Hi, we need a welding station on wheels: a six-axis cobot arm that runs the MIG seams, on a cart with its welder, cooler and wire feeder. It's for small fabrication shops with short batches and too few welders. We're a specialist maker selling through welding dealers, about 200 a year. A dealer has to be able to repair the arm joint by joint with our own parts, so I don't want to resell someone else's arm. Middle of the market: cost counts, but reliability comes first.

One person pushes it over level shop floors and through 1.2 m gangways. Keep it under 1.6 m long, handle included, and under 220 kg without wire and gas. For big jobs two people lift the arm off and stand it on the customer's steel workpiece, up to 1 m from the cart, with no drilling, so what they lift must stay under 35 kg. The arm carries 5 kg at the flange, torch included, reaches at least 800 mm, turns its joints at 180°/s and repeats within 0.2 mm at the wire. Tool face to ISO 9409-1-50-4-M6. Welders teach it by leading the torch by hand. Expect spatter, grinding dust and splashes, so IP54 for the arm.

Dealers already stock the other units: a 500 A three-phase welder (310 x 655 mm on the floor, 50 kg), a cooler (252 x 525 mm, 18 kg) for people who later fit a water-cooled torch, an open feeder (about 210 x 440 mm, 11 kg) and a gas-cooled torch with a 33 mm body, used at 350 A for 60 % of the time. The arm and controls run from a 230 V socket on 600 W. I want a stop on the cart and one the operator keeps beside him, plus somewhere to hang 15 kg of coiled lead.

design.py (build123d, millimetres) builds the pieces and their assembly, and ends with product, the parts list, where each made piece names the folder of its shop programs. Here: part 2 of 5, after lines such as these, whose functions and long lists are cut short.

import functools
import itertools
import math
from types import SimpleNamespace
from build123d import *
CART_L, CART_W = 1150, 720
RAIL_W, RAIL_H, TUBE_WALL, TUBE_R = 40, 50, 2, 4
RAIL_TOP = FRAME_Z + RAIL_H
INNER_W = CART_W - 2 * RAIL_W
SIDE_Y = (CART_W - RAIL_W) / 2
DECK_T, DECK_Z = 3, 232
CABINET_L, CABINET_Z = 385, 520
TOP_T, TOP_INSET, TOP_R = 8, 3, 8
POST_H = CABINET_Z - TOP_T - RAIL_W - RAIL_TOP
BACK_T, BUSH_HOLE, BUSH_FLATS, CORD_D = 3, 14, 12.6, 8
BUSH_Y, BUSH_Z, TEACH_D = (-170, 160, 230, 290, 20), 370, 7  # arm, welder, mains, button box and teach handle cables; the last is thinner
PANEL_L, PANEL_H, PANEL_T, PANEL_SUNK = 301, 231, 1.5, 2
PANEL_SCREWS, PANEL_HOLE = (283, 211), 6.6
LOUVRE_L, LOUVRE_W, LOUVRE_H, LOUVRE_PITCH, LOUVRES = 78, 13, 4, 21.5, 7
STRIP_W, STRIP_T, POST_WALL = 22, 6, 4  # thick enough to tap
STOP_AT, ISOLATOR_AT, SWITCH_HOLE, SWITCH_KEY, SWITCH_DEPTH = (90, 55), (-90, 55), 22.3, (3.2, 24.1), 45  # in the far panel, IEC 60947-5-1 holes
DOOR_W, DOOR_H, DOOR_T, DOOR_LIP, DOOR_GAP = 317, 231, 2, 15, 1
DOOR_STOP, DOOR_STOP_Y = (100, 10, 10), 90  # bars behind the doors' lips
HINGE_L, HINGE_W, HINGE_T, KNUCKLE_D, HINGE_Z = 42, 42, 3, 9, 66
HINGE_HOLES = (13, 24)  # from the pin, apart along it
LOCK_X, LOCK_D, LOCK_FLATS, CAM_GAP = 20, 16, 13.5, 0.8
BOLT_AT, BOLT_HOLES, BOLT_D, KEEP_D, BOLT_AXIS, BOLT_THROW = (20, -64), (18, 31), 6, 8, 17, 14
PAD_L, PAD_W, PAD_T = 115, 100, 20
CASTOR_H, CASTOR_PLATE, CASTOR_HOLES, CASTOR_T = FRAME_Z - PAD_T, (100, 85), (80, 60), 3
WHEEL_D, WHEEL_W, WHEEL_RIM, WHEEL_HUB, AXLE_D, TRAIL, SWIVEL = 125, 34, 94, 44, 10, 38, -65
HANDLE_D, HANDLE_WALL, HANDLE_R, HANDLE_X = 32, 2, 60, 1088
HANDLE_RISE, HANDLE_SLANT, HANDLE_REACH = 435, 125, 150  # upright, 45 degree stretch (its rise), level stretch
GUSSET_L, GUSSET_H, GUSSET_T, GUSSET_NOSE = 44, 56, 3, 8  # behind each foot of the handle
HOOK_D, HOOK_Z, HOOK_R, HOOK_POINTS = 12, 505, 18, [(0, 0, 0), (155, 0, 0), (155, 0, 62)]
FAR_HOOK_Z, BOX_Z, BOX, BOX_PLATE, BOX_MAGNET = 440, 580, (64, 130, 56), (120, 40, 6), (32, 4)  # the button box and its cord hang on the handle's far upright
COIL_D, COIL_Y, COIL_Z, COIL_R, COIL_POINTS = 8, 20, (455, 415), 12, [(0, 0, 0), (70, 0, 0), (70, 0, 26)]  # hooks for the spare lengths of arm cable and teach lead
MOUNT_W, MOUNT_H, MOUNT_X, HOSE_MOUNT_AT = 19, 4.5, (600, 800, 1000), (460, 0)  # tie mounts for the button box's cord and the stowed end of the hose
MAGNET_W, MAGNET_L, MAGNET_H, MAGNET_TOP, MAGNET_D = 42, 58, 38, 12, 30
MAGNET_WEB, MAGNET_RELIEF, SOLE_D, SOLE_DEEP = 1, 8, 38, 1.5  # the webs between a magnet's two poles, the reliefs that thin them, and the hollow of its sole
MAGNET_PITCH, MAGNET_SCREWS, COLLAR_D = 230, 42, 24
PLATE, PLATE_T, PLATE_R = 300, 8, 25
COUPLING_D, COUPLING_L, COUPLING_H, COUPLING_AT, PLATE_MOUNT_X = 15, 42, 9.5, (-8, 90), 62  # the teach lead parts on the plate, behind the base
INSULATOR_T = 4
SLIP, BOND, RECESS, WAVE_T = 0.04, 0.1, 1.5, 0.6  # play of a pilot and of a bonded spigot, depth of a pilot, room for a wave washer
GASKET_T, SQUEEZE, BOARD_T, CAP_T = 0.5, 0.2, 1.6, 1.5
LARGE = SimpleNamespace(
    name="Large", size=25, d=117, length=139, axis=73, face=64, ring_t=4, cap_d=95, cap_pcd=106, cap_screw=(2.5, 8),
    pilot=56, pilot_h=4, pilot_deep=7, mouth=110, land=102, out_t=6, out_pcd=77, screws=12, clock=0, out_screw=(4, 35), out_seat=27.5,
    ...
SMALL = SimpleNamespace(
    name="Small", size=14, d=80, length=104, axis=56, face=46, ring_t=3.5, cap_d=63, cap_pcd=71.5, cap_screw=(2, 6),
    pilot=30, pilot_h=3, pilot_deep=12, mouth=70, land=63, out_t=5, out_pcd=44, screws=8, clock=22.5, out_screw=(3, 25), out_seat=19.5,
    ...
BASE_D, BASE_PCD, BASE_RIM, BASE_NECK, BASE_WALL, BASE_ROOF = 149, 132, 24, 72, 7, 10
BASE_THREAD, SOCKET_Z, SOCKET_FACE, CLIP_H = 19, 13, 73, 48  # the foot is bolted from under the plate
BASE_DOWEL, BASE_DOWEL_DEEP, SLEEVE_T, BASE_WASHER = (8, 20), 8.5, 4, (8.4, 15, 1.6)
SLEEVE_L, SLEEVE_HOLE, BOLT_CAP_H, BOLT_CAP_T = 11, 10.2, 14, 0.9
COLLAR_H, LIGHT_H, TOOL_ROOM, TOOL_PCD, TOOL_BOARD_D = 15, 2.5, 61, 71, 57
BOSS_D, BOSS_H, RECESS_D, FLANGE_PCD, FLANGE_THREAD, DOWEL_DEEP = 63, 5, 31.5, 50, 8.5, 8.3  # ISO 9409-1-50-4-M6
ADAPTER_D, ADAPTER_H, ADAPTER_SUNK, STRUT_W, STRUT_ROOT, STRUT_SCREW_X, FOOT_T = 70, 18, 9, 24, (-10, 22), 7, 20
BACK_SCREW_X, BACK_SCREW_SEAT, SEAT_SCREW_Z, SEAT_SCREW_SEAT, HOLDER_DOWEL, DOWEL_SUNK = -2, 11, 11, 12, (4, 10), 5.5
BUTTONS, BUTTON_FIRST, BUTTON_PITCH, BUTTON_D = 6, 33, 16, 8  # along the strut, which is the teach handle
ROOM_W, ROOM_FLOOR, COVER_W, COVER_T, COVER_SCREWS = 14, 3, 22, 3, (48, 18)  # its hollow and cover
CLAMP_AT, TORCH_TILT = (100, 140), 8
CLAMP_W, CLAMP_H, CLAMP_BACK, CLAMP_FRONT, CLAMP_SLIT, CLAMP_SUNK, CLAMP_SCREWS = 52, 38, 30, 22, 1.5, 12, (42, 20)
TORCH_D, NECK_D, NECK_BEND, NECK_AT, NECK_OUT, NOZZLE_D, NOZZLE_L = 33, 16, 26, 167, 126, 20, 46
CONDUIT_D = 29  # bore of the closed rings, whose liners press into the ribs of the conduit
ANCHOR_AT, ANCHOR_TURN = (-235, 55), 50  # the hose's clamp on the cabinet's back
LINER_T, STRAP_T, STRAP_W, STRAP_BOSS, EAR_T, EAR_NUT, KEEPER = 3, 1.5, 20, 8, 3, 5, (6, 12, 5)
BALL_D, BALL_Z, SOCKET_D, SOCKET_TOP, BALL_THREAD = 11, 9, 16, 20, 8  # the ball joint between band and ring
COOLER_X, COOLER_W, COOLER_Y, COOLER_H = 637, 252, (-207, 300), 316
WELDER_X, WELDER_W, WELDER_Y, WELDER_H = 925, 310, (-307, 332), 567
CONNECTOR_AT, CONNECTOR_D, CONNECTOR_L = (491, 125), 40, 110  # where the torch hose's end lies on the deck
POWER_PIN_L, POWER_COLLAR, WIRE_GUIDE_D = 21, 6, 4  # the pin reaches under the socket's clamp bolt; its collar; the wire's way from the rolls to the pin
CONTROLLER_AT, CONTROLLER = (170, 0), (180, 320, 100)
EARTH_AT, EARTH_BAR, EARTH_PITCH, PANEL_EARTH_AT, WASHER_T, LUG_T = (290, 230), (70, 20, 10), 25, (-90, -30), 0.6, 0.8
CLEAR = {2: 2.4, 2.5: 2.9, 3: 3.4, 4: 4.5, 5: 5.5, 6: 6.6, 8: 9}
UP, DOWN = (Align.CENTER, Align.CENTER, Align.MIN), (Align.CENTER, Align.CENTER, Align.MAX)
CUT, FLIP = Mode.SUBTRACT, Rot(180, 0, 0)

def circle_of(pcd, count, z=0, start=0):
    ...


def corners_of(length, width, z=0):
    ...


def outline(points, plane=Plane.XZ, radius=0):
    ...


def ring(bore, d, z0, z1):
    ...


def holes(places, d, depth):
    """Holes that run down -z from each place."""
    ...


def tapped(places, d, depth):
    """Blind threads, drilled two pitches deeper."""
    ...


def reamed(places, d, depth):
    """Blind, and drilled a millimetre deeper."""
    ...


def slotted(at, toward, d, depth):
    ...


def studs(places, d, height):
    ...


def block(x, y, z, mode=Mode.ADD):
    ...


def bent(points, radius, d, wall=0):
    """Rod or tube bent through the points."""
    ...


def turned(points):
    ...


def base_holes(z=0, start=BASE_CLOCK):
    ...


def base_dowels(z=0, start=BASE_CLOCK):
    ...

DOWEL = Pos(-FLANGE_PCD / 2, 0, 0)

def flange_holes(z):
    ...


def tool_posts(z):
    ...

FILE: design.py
def make_tool_board():
    with BuildPart() as board:
        revolve(ring(SMALL.board_hole, TOOL_BOARD_D, 0, BOARD_T), Axis.Z)
        holes(tool_posts(BOARD_T), 2.2, BOARD_T)
    return board.part


def make_guide_button():
    return turned([(0, -9), (5, -9), (5, 0), (6.5, 0), (6.5, 2, 0.5), (4.2, 2), (4.2, 1), (3.8, 1), (3.8, 2.4, 0.4), (0, 2.4)])


def make_tool_socket():
    with BuildPart() as socket:
        revolve(outline([(0, -9), (5, -9), (5, 0), (6.5, 0), (6.5, 1.8, 0.4), (4, 1.8), (4, -4), (2.8, -4), (2.8, 1), (0, 1)]), Axis.Z)
        holes(circle_of(3.2, 4, 1, 45), 1, 4)
    return socket.part


def make_base_socket():
    return turned([(0, -12), (8, -12), (8, 0), (10.5, 0), (10.5, 3, 0.5), (8.5, 3), (8.5, 12), (0, 12)])


def make_base_clip():
    with BuildPart() as clip:
        revolve(outline([(0, -8), (2.5, -8), (2.5, 0), (4.5, 0), (4.5, 4), (3, 6), (3, CLIP_H), (0, CLIP_H)]), Axis.Z)
        with Locations(Pos(0, 0, CLIP_H) * Rot(0, 90, 0)):
            Cylinder(4, 7)
            Cylinder(LARGE.bundle / 2, 7, mode=CUT)
    return clip.part


def make_arm_plug():
    return turned([(8.5, 4), (11, 4, 0.5), (11, 18, 0.5), (9.5, 18), (9.5, 34), (6, 44), (0, 44), (0, 12), (8.5, 12)])


# ---- Torch holder and torch
CLAMP = Pos(CLAMP_AT[0], 0, CLAMP_AT[1]) * Rot(0, -TORCH_TILT, 0)
NOZZLE = Pos(0, 0, NECK_AT) * Rot(0, -NECK_BEND, 0) * Pos(0, 0, NECK_OUT - NOZZLE_L)


def adapter_outline():
    pilot = (RECESS_D - SLIP) / 2
    return [(0, -4), (pilot, -4, 0.5), (pilot, 0), (ADAPTER_D / 2, 0, 0.5), (ADAPTER_D / 2, ADAPTER_H, 0.5), (0, ADAPTER_H)]


def strut_holes(z):
    return [Pos(STRUT_SCREW_X, y, z) for y in (-6, 6)]


def back_hole(z):
    return [Pos(BACK_SCREW_X, 0, z)]


def root_dowels(z):
    return [Pos(STRUT_SCREW_X + 10 * side, 7.5 * side, z) for side in (-1, 1)]


def make_torch_adapter():
    with BuildPart() as adapter:
        revolve(outline(adapter_outline()), Axis.Z)
        holes(flange_holes(ADAPTER_H), CLEAR[6], ADAPTER_H)
        holes(flange_holes(ADAPTER_H), 11, ADAPTER_SUNK)
        reamed([DOWEL * FLIP], 6, DOWEL_DEEP)
        holes(strut_holes(ADAPTER_H), CLEAR[5], ADAPTER_H)
        holes(strut_holes(8), 9.5, 12)
        tapped(back_hole(ADAPTER_H), 4, 11.5)
        reamed(root_dowels(ADAPTER_H), HOLDER_DOWEL[0], DOWEL_SUNK)
    return adapter.part


def strut_outline():
    foot = [(CLAMP * Pos(x, 0, z)).position for x, z in ((-CLAMP_BACK, -CLAMP_H / 2), (-CLAMP_BACK, CLAMP_H / 2), (-CLAMP_BACK - FOOT_T, CLAMP_H / 2))]
    return [(STRUT_ROOT[0], ADAPTER_H), (STRUT_ROOT[1], ADAPTER_H), *((p.X, p.Z) for p in foot)]


def handle_middle(y):
    """The middle of the row of buttons: x runs along the strut, z along +y."""
    a, b, c, _, e = (Vector(x, y, z) for x, z in strut_outline())
    return Plane((a + b) / 2, c + e - a - b, (0, 1, 0)).location * Pos(BUTTON_FIRST + BUTTON_ROW / 2, 0)


BUTTON_ROW = (BUTTONS - 1) * BUTTON_PITCH
COVER = handle_middle(STRUT_W / 2 - COVER_T)
HANDLE_SOCKET = Pos(-BUTTON_ROW / 2, 0, COVER_T)


def button_holes():
    return [handle_middle(-STRUT_W / 2) * Pos(k * BUTTON_PITCH - BUTTON_ROW / 2, 0) * FLIP for k in range(BUTTONS)]


def foot_holes(x):
    return [Pos(x, y, SEAT_SCREW_Z) * Rot(0, -90, 0) for y in (-6, 6)]


def foot_dowels(x):
    return [Pos(x, y, z) * Rot(0, -90, 0) for y, z in ((-7.5, 1), (7.5, -12))]


def torch_key(x):
    return [Pos(x, 0, -4) * Rot(0, 90, 0)]


def spare_holes():
    """M4, for a seam tracker or a gas shield."""
    return [Pos(CLAMP_FRONT - 5, -CLAMP_W / 2, z * CLAMP_SCREWS[1] / 2) * Rot(90, 0, 0) for z in (-1, 1)]


def clamp_holes(x):
    return [Rot(0, -90, 0) * at for at in corners_of(*CLAMP_SCREWS[::-1], -x)]


def make_torch_strut():
    with BuildPart() as strut:
        extrude(outline(strut_outline()), STRUT_W / 2, both=True)
        for width, depth in ((COVER_W, COVER_T), (ROOM_W, STRUT_W - ROOM_FLOOR)):
            with BuildSketch(Plane(handle_middle(STRUT_W / 2))):
                SlotCenterToCenter(BUTTON_ROW, width)
            extrude(amount=-depth, mode=CUT)
        holes(button_holes(), BUTTON_D, ROOM_FLOOR)
        tapped([COVER * at for at in corners_of(*COVER_SCREWS)], 2, 4)
        tapped([at * FLIP for at in strut_holes(ADAPTER_H)], 5, 11.5)
        holes(back_hole(3 * ADAPTER_H), CLEAR[4], 2 * ADAPTER_H)
        holes(back_hole(3 * ADAPTER_H), 7.5, 2 * ADAPTER_H - BACK_SCREW_SEAT)
        holes([CLAMP * at for at in foot_holes(-2 * CLAMP_BACK)], CLEAR[5], CLAMP_BACK)
        holes([CLAMP * at for at in foot_holes(-2 * CLAMP_BACK)], 9.5, CLAMP_BACK - SEAT_SCREW_SEAT)
        hole, slot = (at * FLIP for at in root_dowels(ADAPTER_H))
        reamed([hole] + [CLAMP * at * FLIP for at in foot_dowels(-CLAMP_BACK)], HOLDER_DOWEL[0], DOWEL_SUNK)
        slotted(slot, hole, HOLDER_DOWEL[0], DOWEL_SUNK)
    return strut.part


def make_handle_cover():
    with BuildPart() as cover:
        with BuildSketch():
            SlotCenterToCenter(BUTTON_ROW, COVER_W - 0.3)
        extrude(amount=COVER_T)
        holes([HANDLE_SOCKET], 10, COVER_T)
        holes(corners_of(*COVER_SCREWS, COVER_T), CLEAR[2] - 0.2, COVER_T)
    return cover.part


def make_teach_button():
    r = BUTTON_D / 2
    return turned([(0, -8), (r, -8), (r, 0), (r + 1, 0), (r + 1, 1, 0.4), (r - 0.8, 1), (r - 1.2, 2), (r - 2.4, 2.6), (0, 2.8)])


def make_handle_socket():
    return turned([(0, -6), (5, -6), (5, 0), (6.5, 0), (6.5, 3, 0.4), (4, 3), (4, -4), (0, -4)])


def make_clamp_seat():
    with BuildPart() as seat:
        block((-CLAMP_BACK, -CLAMP_SLIT / 2), (-CLAMP_W / 2, CLAMP_W / 2), (-CLAMP_H / 2, CLAMP_H / 2))
        chamfer(seat.edges().filter_by(Axis.Z).group_by(Axis.X)[0], 12)
        Cylinder(TORCH_D / 2, CLAMP_H, mode=CUT)
        tapped(foot_holes(-CLAMP_BACK), 5, 9.5)
        hole, slot = foot_dowels(-CLAMP_BACK)
        reamed([hole] + torch_key(0.5 - TORCH_D / 2), HOLDER_DOWEL[0], DOWEL_SUNK)
        slotted(slot, hole, HOLDER_DOWEL[0], DOWEL_SUNK)
        holes(clamp_holes(-CLAMP_BACK), CLEAR[4], CLAMP_BACK)
        holes(clamp_holes(-CLAMP_BACK), 7.5, CLAMP_SUNK)
    return seat.part


def make_clamp_cap():
    with BuildPart() as cap:
        block((CLAMP_SLIT / 2, CLAMP_FRONT), (-CLAMP_W / 2, CLAMP_W / 2), (-CLAMP_H / 2, CLAMP_H / 2))
        Cylinder(TORCH_D / 2, CLAMP_H, mode=CUT)
        tapped(clamp_holes(CLAMP_SLIT / 2), 4, 8)
        tapped(spare_holes(), 4, 6)
    return cap.part


def make_torch_body():
    r, low = TORCH_D / 2, CLAMP_H / 2
    with BuildPart() as body:
        revolve(outline([(0, -10), (11, -10), (11, -42), (r - 1, -42), (r, -low), (r, low), (22, low), (22, 48), (19, 54), (11, 60), (0, 60)]), Axis.Z)
        holes(circle_of(48, 8, 56), 7, 28)  # grip flutes of the neck nut
        holes([at * FLIP for at in torch_key(-r)], HOLDER_DOWEL[0] + 0.02, DOWEL_SUNK + 0.5)  # sets which way the neck points
    return body.part


def make_neck_collar():
    return turned([(0, 60), (NECK_D / 2 + 1, 60), (NECK_D / 2 + 1, 76, 0.5), (0, 76)])


def make_torch_neck():
    return bent([(0, 0, 76), (0, 0, NECK_AT), tuple((NOZZLE * Pos(0, 0, -22)).position)], 150, NECK_D)


def make_tip_holder():
    with BuildPart() as holder:
        revolve(outline([(0, -22), (9, -22), (9, -14), (8, -13), (8, -10), (9, -9), (9, 0), (7.5, 0), (7.5, 12), (5, 14), (5, 24), (0, 24)]), Axis.Z)
        holes([Rot(0, 0, a) * Pos(5, 0, 18) * Rot(0, 90, 0) for a in (0, 90)], 2, 10)  # gas ports
    return holder.part


def make_contact_tip():
    return turned([(0, 24), (4, 24), (4, NOZZLE_L - 6), (2.5, NOZZLE_L), (0.6, NOZZLE_L), (0.6, NOZZLE_L + 8), (0, NOZZLE_L + 8)])


def make_gas_nozzle():
    r = NOZZLE_D / 2
    return turned([(7.5, 0), (r, 0, 0.5), (r, NOZZLE_L - 14), (r - 2, NOZZLE_L), (r - 3.2, NOZZLE_L), (r - 1.5, NOZZLE_L - 14), (r - 1.5, 13), (7.5, 12)])


def make_torch_connector():
    """The hose's other end: a grip with flats, round the power pin and the wire's liner."""
    with BuildPart() as grip:
        revolve(outline([(0, 0), (CONNECTOR_D / 2, 0, 2), (CONNECTOR_D / 2 + 2, CONNECTOR_L, 3), (0, CONNECTOR_L)]), Axis.Z)
        Box(CONNECTOR_D - 2, CONNECTOR_D - 2, CONNECTOR_L, align=UP, mode=Mode.INTERSECT)
        add(Pos(0, 0, CONNECTOR_L) * turned(power_pin_outline(0)), mode=CUT)
        studs([FLIP], 30, 32)  # sleeve, over the cable's root
        holes([Pos()], 22, 32)
    return grip.part


def power_pin_outline(bore):
    """The grip is moulded round its shank, up to the collar."""
    tip = POWER_COLLAR + POWER_PIN_L
    return [(bore / 2, -40), (11, -40), (11, -34), (9, -34), (9, 0), (12, 0), (12, POWER_COLLAR), (8.95, POWER_COLLAR), (8.95, tip, 0.8), (bore / 2, tip)]


def make_power_pin():
    return turned(power_pin_outline(2))


def make_gas_nut():
    with BuildPart() as nut:
        with BuildSketch():
            RegularPolygon(9.5, 6, major_radius=False)
        extrude(amount=24)
        holes(heights(24), 14, 14)
        Hole(2.5)
    return nut.part


def make_trigger_plug():
    with BuildPart() as plug:
        with BuildSketch():
            RegularPolygon(11, 8, major_radius=False, rotation=22.5)
        extrude(amount=34)
        studs(heights(34), 17.8, 6)
    return plug.part


SIGNAL_BOOT = Pos(0, 0, 25) * Rot(0, 0, 25) * Rot(0, 90, 0)


def make_signal_plug():
    with BuildPart() as plug:
        revolve(outline([(0, -7), (4, -7), (4, 0), (6.5, 0), (6.5, 12), (5.5, 12), (5.5, 32, 1), (0, 32)]), Axis.Z)
        with Locations(SIGNAL_BOOT):
            Cone(5, 3.5, 22, align=UP)
    return plug.part


# ---- Conduit holders: lined pipe clamps about z, with the boss toward +x
def strap_r(d):
    return d / 2 + LINER_T + STRAP_T


def ear_x(d):
    """On the arm the halves stand apart and squeeze it; round the hose they close."""
    return 0 if d == CONDUIT_D else 5


def strap_screws(d, x):
    return [Pos(x, side * (strap_r(d) + 7), 0) * Rot(0, -90, 0) for side in (-1, 1)]


def make_strap(d, boss):
    r = strap_r(d)
    with BuildPart() as strap:
        Cylinder(r, STRAP_W)
        block((ear_x(d), ear_x(d) + EAR_T), (-r - 14, r + 14), (-STRAP_W / 2, STRAP_W / 2))
        if boss:
            studs([Pos(r - 3, 0, 0) * Rot(0, 90, 0)], 15, STRAP_BOSS + 3)
            holes([Pos(r + STRAP_BOSS, 0, 0) * Rot(0, 90, 0)], 8, STRAP_BOSS + 3)
            studs(strap_screws(d, ear_x(d) + EAR_T + EAR_NUT), 10, EAR_NUT)  # welded nuts
        Cylinder(r - STRAP_T, STRAP_W, mode=CUT)
        block((-r, ear_x(d)), (-r, r), (-STRAP_W, STRAP_W), CUT)
        holes(strap_screws(d, ear_x(d)), 6 if boss else CLEAR[6], EAR_T + EAR_NUT)
    return strap.part


def make_liner(d):
    r, band, lip, half = d / 2, strap_r(d), strap_r(d) + 1.2, STRAP_W / 2
    edge = [(r, half + 2), (lip, half + 2, 1), (lip, half - 3), (band, half - 3), (band, half), (r + LINER_T, half)]
    with BuildPart() as liner:
        revolve(outline([(a, -b, *c) for a, b, *c in edge] + edge[::-1]), Axis.Z)
        block((-lip, ear_x(d) + EAR_T), (-lip, lip), (-STRAP_W, STRAP_W), CUT)
    return liner.part


def make_anchor_knob():
    """Opens the hose's clamp on the cabinet by hand, when the arm goes to the workpiece."""
    with BuildPart() as knob:
        revolve(outline([(0, -20), (3, -20, 0.6), (3, 0), (5, 0), (5, 18), (10, 18), (10, 26, 1), (0, 26)]), Axis.Z)
        holes(circle_of(22, 8, 26), 4, 8)
    return knob.part


def make_ball_stud():
    with BuildPart() as stud:
        revolve(outline([(0, -BALL_THREAD), (4, -BALL_THREAD), (4, 0), (6, 0), (6, 2), (3.5, 2), (3.5, BALL_Z), (0, BALL_Z)]), Axis.Z)
        with Locations((0, 0, BALL_Z)):
            Sphere(BALL_D / 2)
    return stud.part


def make_ball_socket():
    mouth, end = BALL_Z - 2.5, SOCKET_TOP + BALL_THREAD
    with BuildPart() as socket:
        revolve(outline([(0, mouth), (SOCKET_D / 2, mouth, 1.5), (SOCKET_D / 2, SOCKET_TOP, 0.5), (4, SOCKET_TOP), (4, end), (0, end)]), Axis.Z)
        with Locations((0, 0, BALL_Z)):
            Sphere(BALL_D / 2 + 0.05, mode=CUT)
    return socket.part


# ---- Magnetic base
def magnet_places(z=0):
    return corners_of(MAGNET_PITCH, MAGNET_PITCH, z)


def magnet_holes(z):
    return circle_of(MAGNET_SCREWS, 2, z, 90)


def make_magnet_plate():
    with BuildPart() as plate:
        with BuildSketch():
            RectangleRounded(PLATE, PLATE, PLATE_R)
        extrude(amount=PLATE_T)
        holes(magnet_places(PLATE_T), COLLAR_D + 1, PLATE_T)
        holes([foot * at for foot in magnet_places() for at in magnet_holes(PLATE_T)], CLEAR[5], PLATE_T)
        holes(base_holes(PLATE_T, 0), SLEEVE_HOLE, PLATE_T)
        holes(base_dowels(PLATE_T, 0), BASE_DOWEL[0], PLATE_T)
    return plate.part


def make_insulating_disc():
    with BuildPart() as disc:
        Cylinder(BASE_D / 2, INSULATOR_T, align=UP)
        holes(base_holes(INSULATOR_T), SLEEVE_HOLE, INSULATOR_T)
        holes(base_dowels(INSULATOR_T), CLEAR[8], INSULATOR_T)
    return disc.part


def make_bolt_sleeve():
    r = BASE_WASHER[1] / 2
    return turned([(4.1, -SLEEVE_L), (4.9, -SLEEVE_L), (4.9, 0), (r, 0), (r, SLEEVE_T), (4.1, SLEEVE_T)])


def make_bolt_cap():
    """Stretched over head, washer and the sleeve's flange: no earthed metal lies open under the plate, toward the workpiece."""
    r = BASE_WASHER[1] / 2 - 0.1
    return turned([(r, 0, 0.2), (r + BOLT_CAP_T, 0), (r + BOLT_CAP_T, BOLT_CAP_H + BOLT_CAP_T, 0.8), (0, BOLT_CAP_H + BOLT_CAP_T), (0, BOLT_CAP_H), (r, BOLT_CAP_H)])


def make_magnet_poles():
    """Only two thin webs join the poles. They saturate, so the flux leaves by the sole and closes through the steel below."""
    high = MAGNET_H - MAGNET_TOP
    with BuildPart() as poles:
        with BuildSketch():
            RectangleRounded(MAGNET_W, MAGNET_L, 16)
            SlotOverall(MAGNET_W - 2 * MAGNET_WEB, MAGNET_RELIEF, mode=CUT)
        extrude(amount=high)
        holes([Pos(0, 0, high)], MAGNET_D, high)
        holes([FLIP], SOLE_D, SOLE_DEEP)
        holes(magnet_holes(high), 5, 12)
    return poles.part


def make_magnet_collar():
    with BuildPart() as collar:
        with BuildSketch(Plane.XY.offset(MAGNET_H)):
            RectangleRounded(MAGNET_W, MAGNET_L, 16)
        extrude(amount=-MAGNET_TOP)
        studs([Pos(0, 0, MAGNET_H)], COLLAR_D, PLATE_T)
        holes([Pos(0, 0, MAGNET_H + PLATE_T)], 10.2, MAGNET_H)
        holes(magnet_holes(MAGNET_H), CLEAR[5], MAGNET_TOP)
        with BuildSketch(Plane.XY.offset(MAGNET_H - MAGNET_TOP)):  # track of the stop pin
            with BuildLine(mode=Mode.PRIVATE) as track:
                CenterArc((0, 0), 10, 0, 180)
            SlotArc(track.edge(), 3.1)
        extrude(amount=4, mode=CUT)
    return collar.part


def make_fixed_magnet():
    """Bonded in the bore, level with the hollow of the sole."""
    return turned([(0, SOLE_DEEP), (MAGNET_D / 2, SOLE_DEEP), (MAGNET_D / 2, 13.5), (0, 13.5)])


def make_turning_magnet():
    """Half a turn lines it up with the fixed magnet and sends the flux into the steel below."""
    r, high, stem = MAGNET_D / 2 - 0.1, MAGNET_H - MAGNET_TOP - 0.2, MAGNET_H + PLATE_T + 14.2
    with BuildPart() as magnet:
        revolve(outline([(0, 13.7), (r, 13.7), (r, high), (5, high), (5, stem), (0, stem)]), Axis.Z)
        studs([Pos(10, 0, high)], 3, 3.5)
    return magnet.part


KNOB_SCREW = Pos(0, -9, MAGNET_H + PLATE_T + 8) * Rot(90, 0, 0)


def make_magnet_knob():
    top = MAGNET_H + PLATE_T + 0.2
    with BuildPart() as knob:
        revolve(outline([(0, top + 14), (5, top + 14), (5, top), (8, top), (8, top + 16), (13, top + 20), (13, top + 28, 2), (0, top + 28)]), Axis.Z)
        with BuildSketch(Plane.XZ):
            with Locations((0, top + 24)):
                RectangleRounded(44, 15, 5)
                Circle(17)
                Circle(11, mode=CUT)
                Rectangle(30, 8)
            with Locations((0, top + 8)):
                Rectangle(44, 17, mode=CUT)
        extrude(amount=5, both=True)
        holes([KNOB_SCREW], 4, 5)
    return knob.part


# ---- Cart: tubes lie along x about their middles, sheets lie flat on z = 0
def box_tube(length, height, mitred=False, wall=TUBE_WALL):
    """Mitred ends leave the full length on the -y side."""
    with BuildPart() as tube:
        with BuildSketch(Plane.YZ):
            RectangleRounded(RAIL_W, height, TUBE_R - TUBE_WALL + wall)
            RectangleRounded(RAIL_W - 2 * wall, height - 2 * wall, TUBE_R - TUBE_WALL, mode=CUT)
        extrude(amount=length / 2, both=True)
        if mitred:
            half = (length - RAIL_W) / 2
            extrude(outline([(-half - RAIL_W, -RAIL_W), (half + RAIL_W, -RAIL_W), (half - RAIL_W, RAIL_W), (RAIL_W - half, RAIL_W)], Plane.XY), height, both=True, mode=Mode.INTERSECT)
    return tube.part


def make_side_rail():
    return box_tube(CART_L, RAIL_H, True)


def make_rear_rail():
    return box_tube(CART_W, RAIL_H, True)


BOLT_KEEP = Pos(-DOOR_GAP - BOLT_AT[0], DOOR_T + BOLT_AXIS - RAIL_W / 2, RAIL_H / 2)


def make_front_rail():
    with BuildPart() as rail:
        add(box_tube(CART_W, RAIL_H, True))
        holes([BOLT_KEEP], KEEP_D, TUBE_WALL + 1)
    return rail.part


def make_cross_member():
    return box_tube(INNER_W, RAIL_W)


def make_top_rail():
    return box_tube(CART_W, RAIL_W, True)


def make_top_side_rail():
    return box_tube(CABINET_L, RAIL_W, True)


def make_rear_post():
    return box_tube(POST_H, RAIL_W)


def hinge_heights():
    return [a * HINGE_Z + b * HINGE_HOLES[1] / 2 for a in (-1, 1) for b in (-1, 1)]


def post_hinge_holes():
    return [Pos(x, HINGE_HOLES[0] - DOOR_GAP - RAIL_W / 2, RAIL_W / 2) for x in hinge_heights()]


def make_front_post():
    with BuildPart() as post:
        add(box_tube(POST_H, RAIL_W, wall=POST_WALL))
        holes(post_hinge_holes(), 4, POST_WALL)
    return post.part


def make_deck():
    with BuildPart() as deck:
        Box(CART_L - 2 * RAIL_W, INNER_W, DECK_T, align=UP)
        holes(controller_holes(DECK_T), CLEAR[5], DECK_T)
    return deck.part


def controller_holes(z):
    return [Pos(CONTROLLER_AT[0] - CART_L / 2, CONTROLLER_AT[1]) * at for at in corners_of(CONTROLLER[0] - 40, CONTROLLER[1] + 20, z)]


def earth_holes():
    """One each for the controller, the mains cable and the switch panel."""
    return [Pos(EARTH_PITCH * k, 0, EARTH_BAR[2] / 2) for k in (-1, 0, 1)]


def make_earth_bar():
    with BuildPart() as bar:
        Box(*EARTH_BAR)
        holes(earth_holes(), 5, EARTH_BAR[2])
    return bar.part


def make_cabinet_top():
    with BuildPart() as top:
        with BuildSketch():
            RectangleRounded(CABINET_L - 2 * TOP_INSET, CART_W - 2 * TOP_INSET, TOP_R)
        extrude(amount=TOP_T)
    return top.part


def make_cabinet_back():
    with BuildPart() as back:
        block((-INNER_W / 2, INNER_W / 2), (0, RAIL_TOP + POST_H - DECK_Z), (0, BACK_T))
        with BuildSketch():
            with Locations(*[(y, BUSH_Z - DECK_Z) for y in BUSH_Y]):
                Circle(BUSH_HOLE / 2)
            with Locations((0, BUSH_Z - DECK_Z)):
                Rectangle(INNER_W, BUSH_FLATS, mode=Mode.INTERSECT)
        extrude(amount=BACK_T, mode=CUT)
        holes([Pos(*ANCHOR_AT, BACK_T)], CLEAR[8], BACK_T)
    return back.part

def make_cable_bush(d):
    """Its halves close on the cord and snap behind the sheet; the flats keep the cord from twisting."""
    r, cord = BUSH_HOLE / 2, d / 2
    with BuildPart() as bush:
        revolve(outline([(cord, -7.8), (r - 0.9, -7.8), (r + 0.5, -0.1), (r - 0.1, -0.1), (r - 0.1, BACK_T), (cord, BACK_T)]), Axis.Z)
        Box(2 * BUSH_HOLE, BUSH_FLATS - 0.2, 2 * BUSH_HOLE, mode=Mode.INTERSECT)
        revolve(outline([(cord, BACK_T), (8.5, BACK_T), (8.5, BACK_T + 7.2, 0.8), (cord, BACK_T + 7.2)]), Axis.Z)
        Box(2 * BUSH_HOLE, BUSH_FLATS + 2.4, 2 * BUSH_HOLE, mode=Mode.INTERSECT)
    return bush.part


def strip_holes():
    return [Pos(side * PANEL_SCREWS[1] / 2, 0, STRIP_T / 2) for side in (-1, 1)]


def make_panel_strip():
    with BuildPart() as strip:
        Box(POST_H, STRIP_W, STRIP_T)
        holes(strip_holes(), 5, STRIP_T)
    return strip.part


def louvre_places():
    return [(0, (k - (LOUVRES - 1) / 2) * LOUVRE_PITCH + 18) for k in range(LOUVRES)]


def louvre_hood(z):
    """Stands full height at its open lower edge, and falls to the sheet on the other three sides."""
    x, y = LOUVRE_L / 2, LOUVRE_W / 2
    with BuildPart() as hood:
        extrude(outline([(-y, z - 1), (y, z - 1), (y, z), (-y, z + LOUVRE_H)], Plane.YZ), x, both=True)
        extrude(outline([(-x, z - 1), (x, z - 1), (x, z), (x - LOUVRE_H, z + LOUVRE_H), (LOUVRE_H - x, z + LOUVRE_H), (-x, z)]), y, both=True, mode=Mode.INTERSECT)
    return hood.part


def make_side_panel():
    hood, hollow = louvre_hood(PANEL_T), louvre_hood(0)
    with BuildPart() as panel:
        Box(PANEL_L, PANEL_H, PANEL_T, align=UP)
        with Locations(*louvre_places()):
            add(hood)
            add(hollow, mode=CUT)
        holes(corners_of(*PANEL_SCREWS, PANEL_T), PANEL_HOLE, PANEL_T)
    return panel.part


def key_notch(at):
    return at[0], at[1] + SWITCH_KEY[1] - (SWITCH_HOLE + SWITCH_KEY[0]) / 2


def make_switch_panel():
    with BuildPart() as panel:
        add(make_side_panel())
        holes([Pos(*STOP_AT, PANEL_T), Pos(*ISOLATOR_AT, PANEL_T)], SWITCH_HOLE, PANEL_T)
        with Locations(*map(key_notch, (STOP_AT, ISOLATOR_AT))):
            Box(SWITCH_KEY[0], SWITCH_KEY[0], PANEL_T, align=UP, mode=CUT)
        holes([Pos(*PANEL_EARTH_AT, PANEL_T)], CLEAR[5], PANEL_T)
    return panel.part


def door_hinge_holes():
    return [Pos(DOOR_W + DOOR_GAP - HINGE_HOLES[0], y, DOOR_T) for y in hinge_heights()]


def bolt_holes(z):
    return [Pos(*BOLT_AT) * at for at in corners_of(*BOLT_HOLES, z)]


def door_leaf():
    """The outside lies on z = 0, the meeting edge on x = 0; three edges are folded inward."""
    bend, relief = 2 * DOOR_T, 3 * DOOR_T
    lips = ((Plane((0, 0, 0), (1, 0, 0), (0, -1, 0)), DOOR_H - 2 * relief),
            (Plane(((DOOR_W + relief) / 2, -DOOR_H / 2, 0), (0, 1, 0), (1, 0, 0)), DOOR_W - relief),
            (Plane(((DOOR_W + relief) / 2, DOOR_H / 2, 0), (0, -1, 0), (-1, 0, 0)), DOOR_W - relief))
    with BuildPart() as door:
        block((relief, DOOR_W), (bend - DOOR_H / 2, DOOR_H / 2 - bend), (0, DOOR_T))
        block((bend, relief), (relief - DOOR_H / 2, DOOR_H / 2 - relief), (0, DOOR_T))
        for plane, length in lips:
            with BuildSketch(plane):
                with Locations((bend, bend)):
                    Circle(bend)
                    Circle(DOOR_T, mode=CUT)
                Rectangle(bend, bend, align=Align.MIN, mode=Mode.INTERSECT)
                with Locations((0, bend)):
                    Rectangle(DOOR_T, DOOR_LIP - bend, align=Align.MIN)
            extrude(amount=length / 2, both=True)
        holes(door_hinge_holes(), CLEAR[4] + 0.5, DOOR_T)  # with room to set the door
    return door.part


def make_lock_door():
    with BuildPart() as door:
        add(door_leaf())
        with BuildSketch():
            with Locations((LOCK_X, 0)):
                Circle(LOCK_D / 2 + 0.15)
                Rectangle(2 * LOCK_D, LOCK_FLATS + 0.3, mode=Mode.INTERSECT)
        extrude(amount=DOOR_T, mode=CUT)
    return door.part


def make_bolt_door():
    with BuildPart() as door:
        add(door_leaf())
        holes(bolt_holes(DOOR_T), CLEAR[3], DOOR_T)
    return door.part


def make_door_stop():
    with BuildPart() as bar:
        Box(*DOOR_STOP)
    return bar.part


def make_hinge_leaf(fixed):
    """The pin lies along y; the fixed leaf, at -x, has the pin and the outer knuckles."""
    side, third, pin = -1 if fixed else 1, HINGE_L / 6, Pos(0, 0, KNUCKLE_D / 2) * Rot(90, 0, 0)
    screws = [Pos(side * HINGE_HOLES[0], y * HINGE_HOLES[1] / 2, HINGE_T) for y in (-1, 1)]
    with BuildPart() as leaf:
        block((side * (KNUCKLE_D / 2 + 0.3), side * HINGE_W / 2), (-HINGE_L / 2, HINGE_L / 2), (0, HINGE_T))
        fillet(leaf.edges().filter_by(Axis.Z).group_by(Axis.X)[0 if fixed else -1], 3)
        for a, b in ((-HINGE_L / 2, -third), (third, HINGE_L / 2)) if fixed else ((0.1 - third, third - 0.1),):
            block((0, side * KNUCKLE_D), (a, b), (0, HINGE_T))
            studs([pin * Pos(0, 0, a)], KNUCKLE_D - 0.2, b - a)
        with Locations(pin):
            Cylinder(2 if fixed else 2.05, HINGE_L, mode=Mode.ADD if fixed else CUT)
        holes(screws, CLEAR[4], HINGE_T)
    return leaf.part


def make_lock_barrel():
    with BuildPart() as barrel:
        Cylinder(LOCK_D / 2, DOOR_LIP, align=DOWN)
        Box(LOCK_D, LOCK_FLATS, DOOR_LIP, align=DOWN, mode=Mode.INTERSECT)
        revolve(outline([(0, 0), (10.5, 0), (10.5, 4, 1.5), (0, 4)]), Axis.Z)
        holes([Pos(0, 0, 4)], 10.1, DOOR_LIP + 4)
    return barrel.part


def make_lock_nut():
    with BuildPart() as nut:
        with BuildSketch(Plane.XY.offset(-DOOR_T)):
            RegularPolygon(9.5, 6, major_radius=False)
            Circle(LOCK_D / 2, mode=CUT)
        extrude(amount=-3)
    return nut.part


def make_lock_plug():
    with BuildPart() as plug:
        revolve(outline([(0, -DOOR_LIP - 4), (5, -DOOR_LIP - 4), (5, 4.1), (6, 4.1), (6, 5), (0, 5)]), Axis.Z)
        extrude(outline([(-3, 5), (3, 5), (3, 10), (9, 13), (9, 24, 3), (-9, 24, 3), (-9, 13), (-3, 10)]), 1, both=True)
    return plug.part


def make_lock_cam():
    with BuildPart() as cam:
        block((-30, 7), (-6.5, 6.5), (-DOOR_LIP - CAM_GAP - 2, -DOOR_LIP - CAM_GAP))
        Hole(5)
    return cam.part


def make_bolt_case():
    axis = Pos(0, 0, BOLT_AXIS) * Rot(90, 0, 0)
    with BuildPart() as case:
        Box(26, 48, 3, align=UP)
        Box(11, 48, BOLT_AXIS + 5, align=UP)
        with Locations(axis):
            Cylinder(BOLT_D / 2 + 0.1, 48, mode=CUT)
        block((-2.1, 2.1), (-2, BOLT_THROW + 2), (BOLT_AXIS, BOLT_AXIS + 5), CUT)
        holes(corners_of(*BOLT_HOLES, 3), 3, 3)
    return case.part


def make_door_bolt():
    with BuildPart() as bolt:
        studs([Pos(0, 8, BOLT_AXIS) * Rot(90, 0, 0)], BOLT_D, 72)
        studs([Pos(0, 0, BOLT_AXIS)], 4, 14)
    return bolt.part


def make_castor_pad():
    with BuildPart() as pad:
        Box(PAD_L, PAD_W, PAD_T)
        holes(corners_of(*CASTOR_HOLES, PAD_T / 2), 8, PAD_T)
    return pad.part


def handle_points():
    side = [(0, 0), (0, HANDLE_RISE), (HANDLE_SLANT, HANDLE_RISE + HANDLE_SLANT), (HANDLE_SLANT + HANDLE_REACH, HANDLE_RISE + HANDLE_SLANT)]
    return [(x, -SIDE_Y, z) for x, z in side] + [(x, SIDE_Y, z) for x, z in side[::-1]]


def make_handle():
    return bent(handle_points(), HANDLE_R, HANDLE_D, HANDLE_WALL)


def make_handle_gusset():
    """Its corner is clipped, to clear the weld round the handle's foot."""
    with BuildPart() as gusset:
        extrude(outline([(0, 0, GUSSET_NOSE), (GUSSET_L, 0), (GUSSET_L, GUSSET_NOSE), (GUSSET_NOSE, GUSSET_H), (0, GUSSET_H)], Plane.XY), GUSSET_T)
    return gusset.part


def make_cable_hook():
    return bent(HOOK_POINTS, HOOK_R, HOOK_D)


def make_coil_hook():
    return bent(COIL_POINTS, COIL_R, COIL_D)


def make_tie_mount():
    with BuildPart() as mount:
        Box(MOUNT_W, MOUNT_W, 1.2, align=UP)
        Box(10, 6, MOUNT_H, align=UP)
        block((-2.5, 2.5), (-3, 3), (1.2, MOUNT_H - 1.3), CUT)
    return mount.part


def make_teach_coupling():
    """Moulded on the arm's length of the teach lead; its mouth faces +z."""
    r = COUPLING_D / 2
    return turned([(0, -COUPLING_L), (TEACH_D / 2 + 1, -COUPLING_L), (r, 10 - COUPLING_L), (r, 0, 0.5), (6, 0), (6, -9), (4, -9), (4, 0), (0, 0)])


def make_coupling_clip():
    """Open at the top, 2 narrower than the coupling."""
    axis = Pos(0, 0, COUPLING_H) * Rot(0, 90, 0)
    with BuildPart() as clip:
        Box(MOUNT_W, MOUNT_W, 1.2, align=UP)
        with Locations(axis):
            Cylinder(COUPLING_D / 2 + 1.5, 12)
            Cylinder(COUPLING_D / 2, 12, mode=CUT)
        with Locations((0, 0, COUPLING_H)):
            Box(12, COUPLING_D - 2, COUPLING_D, align=UP, mode=CUT)
    return clip.part


def make_box_plate():
    with BuildPart() as plate:
        Box(*BOX_PLATE)
    return plate.part


# ---- Castors: the plate's top lies on z = 0
AXLE_Z, RACE_Z, CROWN_Z = WHEEL_D / 2 - CASTOR_H, -21, -25.1
PEDAL_PIN = Pos(66, 0, -33) * Rot(90, 0, 0)


def castor_plate():
    with BuildPart() as plate:
        Box(*CASTOR_PLATE, CASTOR_T, align=DOWN)
        fillet(plate.edges().filter_by(Axis.Z), 8)
        holes(corners_of(*CASTOR_HOLES), CLEAR[8], CASTOR_T)
    return plate.part


def castor_legs(top, trail):
    with BuildPart() as legs:
        for side in (-1, 1):
            plane = Plane.XZ.offset(side * (WHEEL_HUB + CASTOR_T) / 2)
            extrude(outline([(-30, top), (trail - 17, AXLE_Z - 15, 8), (trail + 17, AXLE_Z - 15, 8), (30 + trail / 3, top)], plane), CASTOR_T / 2, both=True)
            with BuildSketch(Plane.XZ.offset(side * (WHEEL_HUB / 2 + CASTOR_T))):
                with Locations((trail, AXLE_Z)):
                    RegularPolygon(8.5, 6, major_radius=False)
            extrude(amount=side * 7)
        with Locations(Pos(trail, 0, AXLE_Z) * Rot(90, 0, 0)):
            Cylinder(AXLE_D / 2, WHEEL_HUB + 26)
    return legs.part


def make_fixed_fork():
    with BuildPart() as fork:
        add(castor_plate())
        add(castor_legs(-CASTOR_T, 0))
    return fork.part


def make_swivel_plate():
    with BuildPart() as plate:
        add(castor_plate())
        revolve(outline([(0, -CASTOR_T), (32, -CASTOR_T), (32, RACE_Z, 3), (6, RACE_Z), (6, CROWN_Z - 0.1), (11, CROWN_Z - 0.1), (11, CROWN_Z - 3), (0, CROWN_Z - 3)]), Axis.Z)
    return plate.part


def make_swivel_fork():
    half = WHEEL_HUB / 2 + CASTOR_T
    with BuildPart() as fork:
        studs([Pos(0, 0, CROWN_Z)], 70, 4)
        block((-30, 76), (-half, half), (CROWN_Z, CROWN_Z + 4))
        add(castor_legs(CROWN_Z, TRAIL))
        for side in (-1, 1):
            block((30, 76), (side * WHEEL_HUB / 2, side * half), (-42, CROWN_Z))
        with Locations(PEDAL_PIN):
            Cylinder(3, 2 * half + 4)
        holes([Pos()], 12.2, 20)
    return fork.part


def make_brake_pedal():
    with BuildPart() as pedal:
        extrude(outline([(59, -27), (98, -27), (114, -42), (142, -46), (142, -50), (110, -47), (94, -39), (78, -39), (73, -48), (59, -41)]), WHEEL_HUB / 2 - 0.2, both=True)
        with Locations(PEDAL_PIN):
            Cylinder(3, WHEEL_HUB, mode=CUT)
    return pedal.part


def make_wheel():
    r, bore, w = WHEEL_RIM / 2, AXLE_D / 2 + 0.1, WHEEL_W / 2
    half = [(bore, WHEEL_HUB / 2 - 0.2), (16, WHEEL_HUB / 2 - 0.2), (19, 6), (r - 8, 6), (r - 6, w), (r, w)]
    return turned([(a, -b) for a, b in half] + half[::-1])


def make_tyre():
    with BuildPart() as tyre:
        revolve(ring(WHEEL_RIM, WHEEL_D, -WHEEL_W / 2, WHEEL_W / 2), Axis.Z)
        fillet(tyre.edges().filter_by(GeomType.CIRCLE).group_by(SortBy.RADIUS)[-1], 9)
    return tyre.part


# ---- Welder: stands on z = 0 with its front toward -y
WELDER_FOOT, WELDER_HEEL, WELDER_CHIN, WELDER_KNEE, WELDER_SHOULDER = 4, 24, 44, 387, 512  # heights at which its facets meet
WELDER_UNDERCUT, WELDER_LEAN, WELDER_BEVEL = 12, 25, 24
GUARD_X, GUARD_PROUD, GUARD_CHAMFER = 120, 8, 18  # the four corner guards, from their inner edges outward
WELDER_FACE = Pos(0, WELDER_Y[0] - GUARD_PROUD, WELDER_KNEE) * Rot(90 - WELDER_LEAN, 0, 0)
WELDER_GRIPS, WELDER_GRIP_H, GRIP_L, GRIP_W, GRIP_T = (-110, 298), 65, 112, 34, 8
WELDER_HOOD = [(-330, 345), (-307, 345), (-297, 358), (-198, 433), (-177, 434), (-148, 483), (255, 483), (285, 420), (360, 400), (360, 600), (-330, 600)]
WELDER_CHEEK, CHEEK_SUNK = [(-195, 497), (-270, 497), (-300, 392), (-195, 466)], 3  # sunk in each side of the hood
WELDER_SKIRT = [(-330, -1), (360, -1), (360, 125), (286, 125), (233, 136), (-208, 136), (-261, 125), (-330, 125)]
WELDER_TRAY = [(-261, 125), (-261, 140), (286, 140), (286, 125), (185, WELDER_HEEL), (-160, WELDER_HEEL)]  # the steel floor's sides, which lie back between the guards
WELDER_TERMINALS = [Pos(x, WELDER_Y[1] + 16, z) * Rot(-90, 0, 0) for x, z in ((-20, 50), (30, 50))]  # plus and work
CASE_SCREWS, SKIRT_SCREW, HOOD_BOSS, SKIRT_BOSS, SCREW_SUNK = ((-271, 331), (-273, 148)), (-228, 108), (-188, 480), (-232, 48), 4  # on both sides
WELDER_SEAM_Y, WELDER_SEAM = (-148, 255), 1.5  # where the moulded ends meet the steel cover
WELDER_SUNK, WELDER_KNOB, WELDER_KNOB_H, WELDER_DISPLAY_Y = 22, (60, 68), 18, 146  # the panel lies deep under the hood's brow
WELDER_PANEL, PANEL_FIELD = WELDER_FACE * Pos(0, 0, -WELDER_SUNK), ((-97, 97), (5, 178))
GRILLE_Z, GRILLE_PITCH, GRILLE_CELLS, GRILLE_BAR = 234, (27.5, 30.5), (8, 6), 5
SOCKET_PANEL = Pos(0, WELDER_Y[0] + 10, 82) * Rot(90, 0, 0)
POST_D, BOOT_T, BOOT_SKIRT, BOOT_H, BOOT_L, BOOT_AXIS, BOOT_BORE = 24, 2, 12, 17, 48, 7, 18  # the output posts and their rubber boots


def terminal_posts(places):
    """Insulated posts with an M8 thread, for a cable lug each."""
    with Locations(*places):
        Cylinder(POST_D / 2, 24, align=DOWN)
    holes(places, 8, 14)


def make_terminal_boot():
    """Threaded on the cable, which leaves along +x, and pulled over bolt, lug and post, which stretches it by 5 %."""
    r, sleeve = POST_D / 2 - 0.6, Pos(0, 0, BOOT_AXIS) * Rot(0, 90, 0)
    with BuildPart() as boot:
        revolve(outline([(0, -BOOT_SKIRT), (r + BOOT_T, -BOOT_SKIRT), (r + BOOT_T, BOOT_H + BOOT_T, 1.5), (0, BOOT_H + BOOT_T)]), Axis.Z)
        studs([sleeve], BOOT_BORE + 2 * BOOT_T, BOOT_L)
        holes(heights(BOOT_H), 2 * r, BOOT_H + BOOT_SKIRT)
        holes([sleeve * FLIP], BOOT_BORE, BOOT_L)
    return boot.part


def welder_section(less=0):
    half, top = WELDER_W / 2 - less, WELDER_H - less
    side = [(half - WELDER_UNDERCUT / 2, WELDER_FOOT), (half, WELDER_HEEL), (half, WELDER_SHOULDER), (half - WELDER_BEVEL, top)]
    return side + [(-x, z) for x, z in side[::-1]]


def welder_hull():
    front, rear, half = WELDER_Y[0] - GUARD_PROUD, WELDER_Y[1] + GUARD_PROUD, WELDER_W / 2
    brow = front + (WELDER_H - WELDER_KNEE) * math.tan(math.radians(WELDER_LEAN))
    side = lambda inset: [(front + WELDER_UNDERCUT + inset, WELDER_FOOT), (rear - WELDER_UNDERCUT - inset, WELDER_FOOT), (rear - inset, WELDER_CHIN), (rear - inset, WELDER_H, 5),
                          (brow + inset, WELDER_H, 5), (front + inset, WELDER_KNEE), (front + inset, WELDER_CHIN)]
    with BuildPart() as hull:
        loft([outline(side(inset), Plane.YZ.offset(x)) for x, inset in ((-half, GUARD_CHAMFER), (GUARD_CHAMFER - half, 0), (half - GUARD_CHAMFER, 0), (half, GUARD_CHAMFER))], ruled=True)
        extrude(outline(welder_section()), 2 * rear, both=True, mode=Mode.INTERSECT)
        for face, guard, height in zip(WELDER_Y, (front, rear), (WELDER_KNEE, WELDER_SHOULDER)):  # both ends lie back between the guards
            extrude(outline([(-GUARD_X, guard), (GUARD_X, guard), (GUARD_X - 3, face), (3 - GUARD_X, face)], Plane.XY), height, mode=CUT)
    return hull.part


def welder_sides(y, z):
    return [Pos(side * WELDER_W / 2, y, z) * Rot(0, side * 90, 0) for side in (-1, 1)]


def sunk_sides(points, depth):
    for side in (-1, 1):
        extrude(outline(points, Plane.YZ.offset(side * WELDER_W / 2)), depth, both=True, mode=CUT)


def make_welder_case():
    width, height = (pitch * count - GRILLE_BAR for pitch, count in zip(GRILLE_PITCH, GRILLE_CELLS))
    with BuildPart() as case:
        add(welder_hull())
        for part in (WELDER_HOOD, WELDER_SKIRT):
            extrude(outline(part, Plane.YZ), WELDER_W, both=True, mode=CUT)
        for y, way in zip(WELDER_Y, (-1, 1)):  # air grilles, each with a groove round its frame
            face = Plane.XZ.offset(-y).shift_origin((0, y, GRILLE_Z))
            with BuildSketch(face):
                RectangleRounded(width + 15, height + 20, 14)
                RectangleRounded(width + 8, height + 10, 12, mode=CUT)
            extrude(amount=2 * way, mode=CUT)
            with BuildSketch(face):
                with GridLocations(*GRILLE_PITCH, *GRILLE_CELLS):
                    Rectangle(*(pitch - GRILLE_BAR for pitch in GRILLE_PITCH))
                RectangleRounded(width, height, 10, mode=Mode.INTERSECT)
            extrude(amount=22 * way, mode=CUT)
        holes([at for place in CASE_SCREWS for at in welder_sides(*place)], 11, SCREW_SUNK)
    return case.part


def welder_seam(y):
    """A groove over the top and down both sides."""
    with BuildPart() as groove:
        for less, mode in ((-2, Mode.ADD), (WELDER_SEAM, CUT)):
            extrude(outline(welder_section(less), Plane.XZ.offset(-y)), WELDER_SEAM / 2, both=True, mode=mode)
    return groove.part


def welder_screws():
    sides = [at * Pos(0, 0, -SCREW_SUNK) for place in (*CASE_SCREWS, SKIRT_SCREW, HOOD_BOSS, SKIRT_BOSS) for at in welder_sides(*place)]
    return sides + [SOCKET_PANEL * Pos(x, y) for x, y in ((-65, -2), (30, -2), (-89, -28), (-15, -28), (38, -28))]


def make_pan_head():
    """The head of a cross-recessed screw of a bought unit."""
    with BuildPart() as head:
        revolve(outline([(0, 0), (4.8, 0), (4.8, 2), (3, 3.5), (0, 3.7)]), Axis.Z)
        with Locations(*[Pos(0, 0, 1.5) * Rot(0, 0, a) for a in (0, 90)]):
            Box(5, 1, 3, align=UP, mode=CUT)
    return head.part


def welder_handle():
    """Two tapering legs, each with a screw pocket outside and ribs inside, and the bar that carries the grip."""
    plan = lambda inner, outer, half, corner, z: outline([(inner, -half), (outer, -half, corner), (outer, half, corner), (inner, half)], Plane.XY.offset(z))
    top = WELDER_GRIP_H
    with BuildPart() as handle:
        loft([plan(72, 105, 32, 9, 0), plan(GRIP_L / 2, 78, 20, 5, top)])
        block((74, 105), (-9, 9), (18, top - 5), CUT)
        with Locations(*[(70, 8 * k, 0) for k in range(-2, 3)]):
            Box(12, 4, top - 26, align=UP, rotation=(0, -14, 0), mode=CUT)
        mirror(about=Plane.YZ)
        extrude(outline([(-GRIP_W / 2, top - GRIP_T), (GRIP_W / 2, top - GRIP_T), (GRIP_W / 2, top - 24, 6), (-GRIP_W / 2, top - 24, 6)], Plane.YZ), 66, both=True)
    return handle.part


def make_welder_hood():
    (left, right), (low, high), half, step = *PANEL_FIELD, WELDER_W / 2, WELDER_CHEEK[0][1]
    mouth = lambda x, y, z: outline([(-x, y[0]), (x, y[0]), (x, y[1]), (-x, y[1])], Plane(WELDER_FACE).offset(z))
    facet = lambda z: WELDER_Y[0] - GUARD_PROUD + (z - WELDER_KNEE) * math.tan(math.radians(WELDER_LEAN))
    with BuildPart() as hood:
        add(welder_hull())
        extrude(outline(WELDER_HOOD, Plane.YZ), WELDER_W, both=True, mode=Mode.INTERSECT)
        loft([mouth(right, (low, high), -WELDER_SUNK - 2), mouth(GUARD_X, (low - 52, high + 5), 1)], mode=CUT)
        sunk_sides(WELDER_CHEEK, CHEEK_SUNK)
        for side in (-1, 1):  # the cheek's upper edge goes on across the guard's chamfer, as a groove over a step that runs out at the knee
            plan = lambda z, deep: outline([(side * (half - GUARD_CHAMFER), facet(z) + deep), (side * half, facet(z) + GUARD_CHAMFER + deep), (side * half, facet(z) - 5),
                                            (side * (half - GUARD_CHAMFER), facet(z) - 5)], Plane.XY.offset(z))
            loft([plan(WELDER_KNEE, -1), plan(step - 3, 5)], mode=CUT)
            extrude(plan(step, 9), -4, mode=CUT)
        studs([at * Pos(0, 0, -SCREW_SUNK) for at in welder_sides(*HOOD_BOSS)], 40, SCREW_SUNK)
        holes(welder_sides(*HOOD_BOSS), 34, SCREW_SUNK)
        for y in WELDER_SEAM_Y:
            add(welder_seam(y), mode=CUT)
        with Locations(*[(0, y, WELDER_H) for y in WELDER_GRIPS]):
            add(welder_handle())
    return hood.part


def make_welder_grip():
    with BuildPart() as grip:
        Box(GRIP_L, GRIP_W, GRIP_T, align=DOWN)
        fillet(grip.edges().filter_by(Axis.X).group_by(Axis.Z)[-1], 7)
    return grip.part


def make_welder_base():
    face, floor = WELDER_Y[0], SOCKET_PANEL.position.Y
    with BuildPart() as base:
        add(welder_hull())
        extrude(outline(WELDER_SKIRT, Plane.YZ), WELDER_W, both=True, mode=Mode.INTERSECT)
        sunk_sides(WELDER_TRAY, CHEEK_SUNK)
        extrude(outline([(face, 34), (floor, 46), (floor, 130), (face, 130)], Plane.YZ), GUARD_X - 6, both=True, mode=CUT)  # the socket panel, over a sloping sill
        studs([SOCKET_PANEL * Pos(66, -3)], 48, 24)  # work cable socket
        holes([SOCKET_PANEL * Pos(66, -3, 24)], 36, 8)
        holes([SOCKET_PANEL * Pos(66, -3, 16)], 14, 20)
        studs([SOCKET_PANEL * Pos(102, 8)], 20, 20)  # gland, with its bend guard
        studs([SOCKET_PANEL * Pos(102, 8)], 13, 52)
        holes([SOCKET_PANEL * Pos(x, 2) for x in (-92, -19)], 34, 1)  # blanked holes
        holes(welder_sides(*SKIRT_BOSS), 34, SCREW_SUNK)
        holes(welder_sides(*SKIRT_SCREW), 11, SCREW_SUNK)
        studs([Pos(0, sum(WELDER_Y) / 2) * at for at in corners_of(220, 540)], 36, WELDER_FOOT)
        terminal_posts(WELDER_TERMINALS)
    return base.part


def make_welder_panel():
    with BuildPart() as panel:
        block(*PANEL_FIELD, (-2, 0))
        studs([Pos(side * x, 112) for side in (-1, 1) for x in (18, 44, 75)] + [Pos(29 * n - 78, 52) for n in range(4)], 15, 1.5)
        studs([Pos(*WELDER_KNOB)], 24, WELDER_KNOB_H)
    return panel.part


def make_knob_cap():
    return turned([(0, 0), (9, 0), (9, 1.5, 0.5), (0, 1.5)])


def make_welder_display(width):
    with BuildPart() as display:
        Box(width, 24, 1.5, align=UP)
    return display.part


# ---- Water cooler: stands on z = 0
COOLER_FACE = Pos(0, COOLER_Y[0], 0) * Rot(90, 0, 0)


def make_cooler_case():
    half, (front, rear) = COOLER_W / 2, COOLER_Y
    with BuildPart() as case:
        block((-half, half), (front, rear), (4, COOLER_H))
        fillet(case.edges().filter_by(Axis.Y).group_by(Axis.Z)[-1], 6)
        block((3 - half, half - 3), (front, front + 3), (4, COOLER_H - 3), CUT)
        for side in (-1, 1):
            block((side * (half - 12), side * half), (20, 130), (COOLER_H - 70, COOLER_H - 30), CUT)  # carrying recess
            with Locations(*[(side * half, 200, 60 + 16 * k) for k in range(9)]):
                Box(6, 120, 6, mode=CUT)
            studs([Pos(side * half, y, z) * Rot(0, side * 90, 0) for y in (front + 12, rear - 12) for z in (50, COOLER_H - 52)], 9, 2.5)
        studs([Pos(0, front + 10, COOLER_H)], 9, 2.5)
        studs([Pos(0, (front + rear) / 2) * at for at in corners_of(190, 420)], 30, 4)
    return case.part


def make_cooler_front():
    half = COOLER_W / 2 - 3
    with BuildPart() as front:
        block((-half, half), (4, COOLER_H - 3), (-3, 0))
        with BuildSketch():
            with Locations((0, 182)):
                SlotOverall(162, 16, rotation=90)
        extrude(amount=-3, mode=CUT)
        with Locations(*[(-21, 112 + 14 * k) for k in range(11)]):  # ticks of the level scale
            Box(8, 1.5, 0.8, mode=CUT)
        studs([Pos(97, 168)], 6, 2)
    return front.part


def make_level_window():
    with BuildPart() as window:
        with BuildSketch():
            SlotOverall(162, 16, rotation=90)
        extrude(amount=-3)
    return window.part


def make_cooler_switch():
    with BuildPart() as switch:
        Box(22, 30, 2, align=UP)
        extrude(outline([(-11, 2), (11, 2), (11, 8), (0, 4.5), (-11, 4)], Plane.YZ), 8, both=True)
    return switch.part


def make_cooler_port():
    return turned([(0, 0), (12, 0), (12, 5), (9.5, 5), (9.5, 18, 2), (0, 18)])


def make_filler_cap():
    with BuildPart() as cap:
        revolve(outline([(0, 0), (29, 0), (29, 18, 2), (0, 18)]), Axis.Z)
        holes(circle_of(68, 12, 18), 13, 18)
    return cap.part


# ---- Wire feeder: stands on z = 0
FEEDER_FRONT, FEEDER_FLOOR, FEEDER_R, FEEDER_SLOPE = -148, 12, 44, 38
PRESSING_D, PRESSING_T, PRESSING_R, WINDOW_R = 14, 3, 6, 24  # each side is a channel, rolled over at its rim and round its window
FEEDER_LEFT = [(FEEDER_FRONT, FEEDER_FLOOR), (266, FEEDER_FLOOR), (266, 250), (72, 312), (FEEDER_FRONT, 204)]
FEEDER_RIGHT = [(FEEDER_FRONT, FEEDER_FLOOR), (80, FEEDER_FLOOR), (80, 316), (FEEDER_FRONT, 204)]  # ends before the spool, which goes on from this side
LEFT_WINDOW = [(-123, 35), (192, 35), (192, 240), (68, 280), (-123, 188)]
